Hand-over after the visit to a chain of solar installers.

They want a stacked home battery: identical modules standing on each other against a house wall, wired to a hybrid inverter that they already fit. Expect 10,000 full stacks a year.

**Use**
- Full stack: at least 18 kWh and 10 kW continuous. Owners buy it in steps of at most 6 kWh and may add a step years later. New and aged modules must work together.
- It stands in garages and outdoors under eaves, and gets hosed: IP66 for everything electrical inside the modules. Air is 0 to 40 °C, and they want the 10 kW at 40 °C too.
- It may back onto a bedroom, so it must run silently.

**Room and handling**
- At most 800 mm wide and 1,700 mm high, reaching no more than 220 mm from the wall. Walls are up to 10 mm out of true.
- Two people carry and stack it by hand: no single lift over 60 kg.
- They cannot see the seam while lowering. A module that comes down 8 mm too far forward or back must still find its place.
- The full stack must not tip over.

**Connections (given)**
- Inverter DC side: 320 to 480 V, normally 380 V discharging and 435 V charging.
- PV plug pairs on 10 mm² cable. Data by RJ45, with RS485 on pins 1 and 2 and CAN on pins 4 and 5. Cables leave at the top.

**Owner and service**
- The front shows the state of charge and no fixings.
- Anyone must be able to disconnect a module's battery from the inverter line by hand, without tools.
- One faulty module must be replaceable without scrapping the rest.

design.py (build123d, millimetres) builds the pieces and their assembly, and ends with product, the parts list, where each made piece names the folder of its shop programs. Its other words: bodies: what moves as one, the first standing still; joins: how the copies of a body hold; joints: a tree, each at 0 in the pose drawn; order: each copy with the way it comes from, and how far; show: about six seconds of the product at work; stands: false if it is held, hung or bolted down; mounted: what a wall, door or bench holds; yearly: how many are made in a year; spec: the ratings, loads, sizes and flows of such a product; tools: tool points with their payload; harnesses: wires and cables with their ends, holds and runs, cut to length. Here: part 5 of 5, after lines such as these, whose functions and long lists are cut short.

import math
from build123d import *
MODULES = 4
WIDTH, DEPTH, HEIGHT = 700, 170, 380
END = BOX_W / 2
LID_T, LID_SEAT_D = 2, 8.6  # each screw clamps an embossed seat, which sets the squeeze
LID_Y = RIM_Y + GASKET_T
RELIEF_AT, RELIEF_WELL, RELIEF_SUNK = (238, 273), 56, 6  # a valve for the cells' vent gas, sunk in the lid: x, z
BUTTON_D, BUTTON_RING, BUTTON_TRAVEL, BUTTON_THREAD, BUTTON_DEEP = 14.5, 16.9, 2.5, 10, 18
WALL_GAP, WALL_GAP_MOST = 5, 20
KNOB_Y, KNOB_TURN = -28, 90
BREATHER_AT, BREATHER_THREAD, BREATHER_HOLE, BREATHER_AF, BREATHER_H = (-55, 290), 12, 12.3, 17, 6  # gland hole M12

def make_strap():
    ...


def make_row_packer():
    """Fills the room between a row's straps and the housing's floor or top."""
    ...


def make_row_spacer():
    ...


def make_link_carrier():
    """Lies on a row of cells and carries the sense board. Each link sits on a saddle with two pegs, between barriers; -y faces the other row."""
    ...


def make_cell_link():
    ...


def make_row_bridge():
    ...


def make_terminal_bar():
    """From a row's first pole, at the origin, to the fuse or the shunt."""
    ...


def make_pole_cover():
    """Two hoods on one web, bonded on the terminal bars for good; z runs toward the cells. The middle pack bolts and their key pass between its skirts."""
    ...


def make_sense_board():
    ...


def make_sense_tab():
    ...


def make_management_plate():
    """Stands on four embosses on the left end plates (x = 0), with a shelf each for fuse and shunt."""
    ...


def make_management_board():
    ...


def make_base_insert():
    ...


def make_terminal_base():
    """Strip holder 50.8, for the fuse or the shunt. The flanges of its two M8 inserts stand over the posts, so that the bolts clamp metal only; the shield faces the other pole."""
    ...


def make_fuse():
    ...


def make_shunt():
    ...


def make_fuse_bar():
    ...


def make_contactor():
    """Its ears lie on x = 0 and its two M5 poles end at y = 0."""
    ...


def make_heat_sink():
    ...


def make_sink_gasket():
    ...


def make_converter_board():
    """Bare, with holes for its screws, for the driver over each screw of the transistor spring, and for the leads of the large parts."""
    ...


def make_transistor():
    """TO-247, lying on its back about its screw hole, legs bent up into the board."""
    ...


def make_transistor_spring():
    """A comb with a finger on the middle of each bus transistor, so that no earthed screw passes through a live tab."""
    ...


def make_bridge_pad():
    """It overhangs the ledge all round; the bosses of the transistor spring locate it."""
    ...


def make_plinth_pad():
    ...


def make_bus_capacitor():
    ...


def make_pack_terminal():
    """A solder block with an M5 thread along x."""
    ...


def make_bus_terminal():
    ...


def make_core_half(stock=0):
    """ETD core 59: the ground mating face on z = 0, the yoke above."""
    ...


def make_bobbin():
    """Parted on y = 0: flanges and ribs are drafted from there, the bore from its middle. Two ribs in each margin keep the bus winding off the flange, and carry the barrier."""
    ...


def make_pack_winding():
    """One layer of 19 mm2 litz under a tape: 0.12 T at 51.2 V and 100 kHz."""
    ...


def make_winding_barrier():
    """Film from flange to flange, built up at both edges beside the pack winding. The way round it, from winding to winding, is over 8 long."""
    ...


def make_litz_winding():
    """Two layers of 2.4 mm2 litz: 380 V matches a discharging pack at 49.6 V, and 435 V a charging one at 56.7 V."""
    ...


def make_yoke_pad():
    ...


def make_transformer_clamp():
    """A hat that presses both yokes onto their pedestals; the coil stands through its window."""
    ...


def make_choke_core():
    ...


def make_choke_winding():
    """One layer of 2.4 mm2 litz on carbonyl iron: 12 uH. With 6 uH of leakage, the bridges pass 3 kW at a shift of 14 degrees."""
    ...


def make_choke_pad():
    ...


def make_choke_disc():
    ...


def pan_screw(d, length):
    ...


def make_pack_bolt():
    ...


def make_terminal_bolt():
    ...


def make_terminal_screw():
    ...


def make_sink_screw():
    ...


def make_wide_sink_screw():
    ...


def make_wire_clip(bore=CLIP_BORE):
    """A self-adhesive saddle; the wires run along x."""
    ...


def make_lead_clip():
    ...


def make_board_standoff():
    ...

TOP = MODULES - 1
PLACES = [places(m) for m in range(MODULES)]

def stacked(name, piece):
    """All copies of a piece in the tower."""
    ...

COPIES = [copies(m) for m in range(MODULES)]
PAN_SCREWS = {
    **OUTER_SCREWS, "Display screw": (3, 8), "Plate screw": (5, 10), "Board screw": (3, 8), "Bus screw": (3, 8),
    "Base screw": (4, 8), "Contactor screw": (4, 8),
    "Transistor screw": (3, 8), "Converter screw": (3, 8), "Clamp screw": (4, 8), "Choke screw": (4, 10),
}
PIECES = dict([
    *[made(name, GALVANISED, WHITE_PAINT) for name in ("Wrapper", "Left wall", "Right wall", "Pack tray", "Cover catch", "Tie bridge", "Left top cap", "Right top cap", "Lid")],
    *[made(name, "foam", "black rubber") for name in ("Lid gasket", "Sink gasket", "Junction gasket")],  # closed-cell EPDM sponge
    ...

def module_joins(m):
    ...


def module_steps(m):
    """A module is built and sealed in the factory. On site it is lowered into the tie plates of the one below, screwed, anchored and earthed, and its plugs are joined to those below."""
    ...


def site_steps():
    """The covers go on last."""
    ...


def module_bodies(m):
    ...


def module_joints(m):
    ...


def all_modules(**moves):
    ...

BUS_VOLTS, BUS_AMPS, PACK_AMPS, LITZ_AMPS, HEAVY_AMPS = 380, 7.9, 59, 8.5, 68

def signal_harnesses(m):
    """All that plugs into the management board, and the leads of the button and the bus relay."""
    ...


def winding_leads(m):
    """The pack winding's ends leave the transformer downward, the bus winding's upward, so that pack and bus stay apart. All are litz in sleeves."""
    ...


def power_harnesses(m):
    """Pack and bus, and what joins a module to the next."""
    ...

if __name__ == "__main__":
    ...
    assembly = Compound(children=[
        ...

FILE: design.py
        *stacked("Strap", make_strap()),  # Strap
        *stacked("Row packer", make_row_packer()),  # Row packer
        *stacked("Row spacer", make_row_spacer()),  # Row spacer
        *stacked("Pack bolt", make_pack_bolt()),  # Pack bolt
        *stacked("Link carrier", make_link_carrier()),  # Link carrier
        *stacked("Cell link", make_cell_link()),  # Cell link
        *stacked("Row bridge", make_row_bridge()),  # Row bridge
        *stacked("Terminal bar", make_terminal_bar()),  # Terminal bar
        *stacked("Pole cover", make_pole_cover()),  # Pole cover
        *stacked("Sense board", make_sense_board()),  # Sense board
        *stacked("Sense tab", make_sense_tab()),  # Sense tab
        *stacked("Management plate", make_management_plate()),  # Management plate
        *stacked("Plate screw", pan_screw(*PAN_SCREWS["Plate screw"])),  # Plate screw
        *stacked("Board standoff", make_board_standoff()),  # Board standoff
        *stacked("Management board", make_management_board()),  # Management board
        *stacked("Board screw", pan_screw(*PAN_SCREWS["Board screw"])),  # Board screw
        *stacked("Terminal base", make_terminal_base()),  # Terminal base
        *stacked("Base insert", make_base_insert()),  # Base insert
        *stacked("Base screw", pan_screw(*PAN_SCREWS["Base screw"])),  # Base screw
        *stacked("Fuse", make_fuse()),  # Fuse
        *stacked("Shunt", make_shunt()),  # Shunt
        *stacked("Fuse bar", make_fuse_bar()),  # Fuse bar
        *stacked("Contactor", make_contactor()),  # Contactor
        *stacked("Contactor screw", pan_screw(*PAN_SCREWS["Contactor screw"])),  # Contactor screw
        *stacked("Terminal bolt", make_terminal_bolt()),  # Terminal bolt
        *stacked("Terminal screw", make_terminal_screw()),  # Terminal screw
        *stacked("Heat sink", make_heat_sink()),  # Heat sink
        *stacked("Sink gasket", make_sink_gasket()),  # Sink gasket
        *stacked("Sink screw", make_sink_screw()),  # Sink screw
        *stacked("Wide sink screw", make_wide_sink_screw()),  # Wide sink screw
        *stacked("Bridge pad", make_bridge_pad()),  # Bridge pad
        *stacked("Plinth pad", make_plinth_pad()),  # Plinth pad
        *stacked("Bus transistor", make_transistor()),  # Bus transistor
        *stacked("Transistor spring", make_transistor_spring()),  # Transistor spring
        *stacked("Transistor screw", pan_screw(*PAN_SCREWS["Transistor screw"])),  # Transistor screw
        *stacked("Converter board", make_converter_board()),  # Converter board
        *stacked("Converter screw", pan_screw(*PAN_SCREWS["Converter screw"])),  # Converter screw
        *stacked("Bus capacitor", make_bus_capacitor()),  # Bus capacitor
        *stacked("Pack terminal", make_pack_terminal()),  # Pack terminal
        *stacked("Bus terminal", make_bus_terminal()),  # Bus terminal
        *stacked("Core half", make_core_half()),  # Core half
        *stacked("Bobbin", make_bobbin()),  # Bobbin
        *stacked("Pack winding", make_pack_winding()),  # Pack winding
        *stacked("Winding barrier", make_winding_barrier()),  # Winding barrier
        *stacked("Litz winding", make_litz_winding()),  # Litz winding
        *stacked("Yoke pad", make_yoke_pad()),  # Yoke pad
        *stacked("Transformer clamp", make_transformer_clamp()),  # Transformer clamp
        *stacked("Clamp screw", pan_screw(*PAN_SCREWS["Clamp screw"])),  # Clamp screw
        *stacked("Choke core", make_choke_core()),  # Choke core
        *stacked("Choke winding", make_choke_winding()),  # Choke winding
        *stacked("Choke pad", make_choke_pad()),  # Choke pad
        *stacked("Choke disc", make_choke_disc()),  # Choke disc
        *stacked("Choke screw", pan_screw(*PAN_SCREWS["Choke screw"])),  # Choke screw
        *stacked("Wire clip", make_wire_clip()),  # Wire clip
        *stacked("Lead clip", make_lead_clip()),  # Lead clip
    ])

product = {
    "name": "Stacked home battery, 20 kWh",
    "yearly": 10000,  # towers of four modules
    "pieces": {name: entry for name, entry in PIECES.items() if any(p[name] for p in PLACES)},
    "bodies": {"tower": ["Wrapper-1"], **{name: own for m in range(MODULES) for name, own in module_bodies(m).items()}},
    "joins": [join for m in range(MODULES) for join in module_joins(m)],
    "joints": [joint for m in range(MODULES) for joint in module_joints(m)],
    "harnesses": [harness for m in range(MODULES) for harness in power_harnesses(m) + winding_leads(m) + signal_harnesses(m)],
    "order": [step for m in range(MODULES) for step in module_steps(m)] + site_steps(),
    "show": [
        {"move": all_modules(isolator=KNOB_TURN), "seconds": 1},
        {"move": all_modules(button=BUTTON_TRAVEL), "seconds": 0.4},
        {"move": all_modules(button=0), "seconds": 0.3},
        {"light": True, "seconds": 1},
        {"move": all_modules(isolator=0), "seconds": 0.8},
    ],
    "stands": False,  # the floor bears its weight; it would tip at 6 degrees, so each module is anchored to the wall
    "mounted": [name for c in COPIES for name in c["Left wall bracket"] + c["Right wall bracket"]],
    "spec": {
        "size": [WIDTH, DEPTH + WALL_GAP, MODULES * HEIGHT],  # with the wall brackets
        "grams": MODULES * 52000,
        "volts": BUS_VOLTS, "amps": MODULES * BUS_AMPS, "watts": MODULES * 3000, "ka": 5, "watts_lost": MODULES * 100, "cooling": "AN", "ip": 66,  # the pack's fault current and the loss are estimates
        "mates": [["Male plug-1", "PV male"], ["Female plug-1", "PV female"], ["Fuse-1", "strip fuse 50.8"], ["Terminal base-2", "strip holder 50.8"],
                  ["Right wall-1", "gland hole M12", [END, *BREATHER_AT], [1, 0, 0]], ["Lid-1", "gland hole M32", [RELIEF_AT[0], LID_Y + LID_T - RELIEF_SUNK, RELIEF_AT[1]], [0, 1, 0]],
                  ["Core half-1", "ETD core 59"], ["Bobbin-1", "ETD bobbin 59"]],
        "loads": [{"on": handle, "newtons": 260, "way": [0, 0, 1]} for handle in COPIES[TOP]["Handle"]],  # a module is carried by its two handles
        "swap": {"pull": [0, 0, 1], "grip": COPIES[TOP]["Handle"][0], "live": False, "tools": True},
    },
}
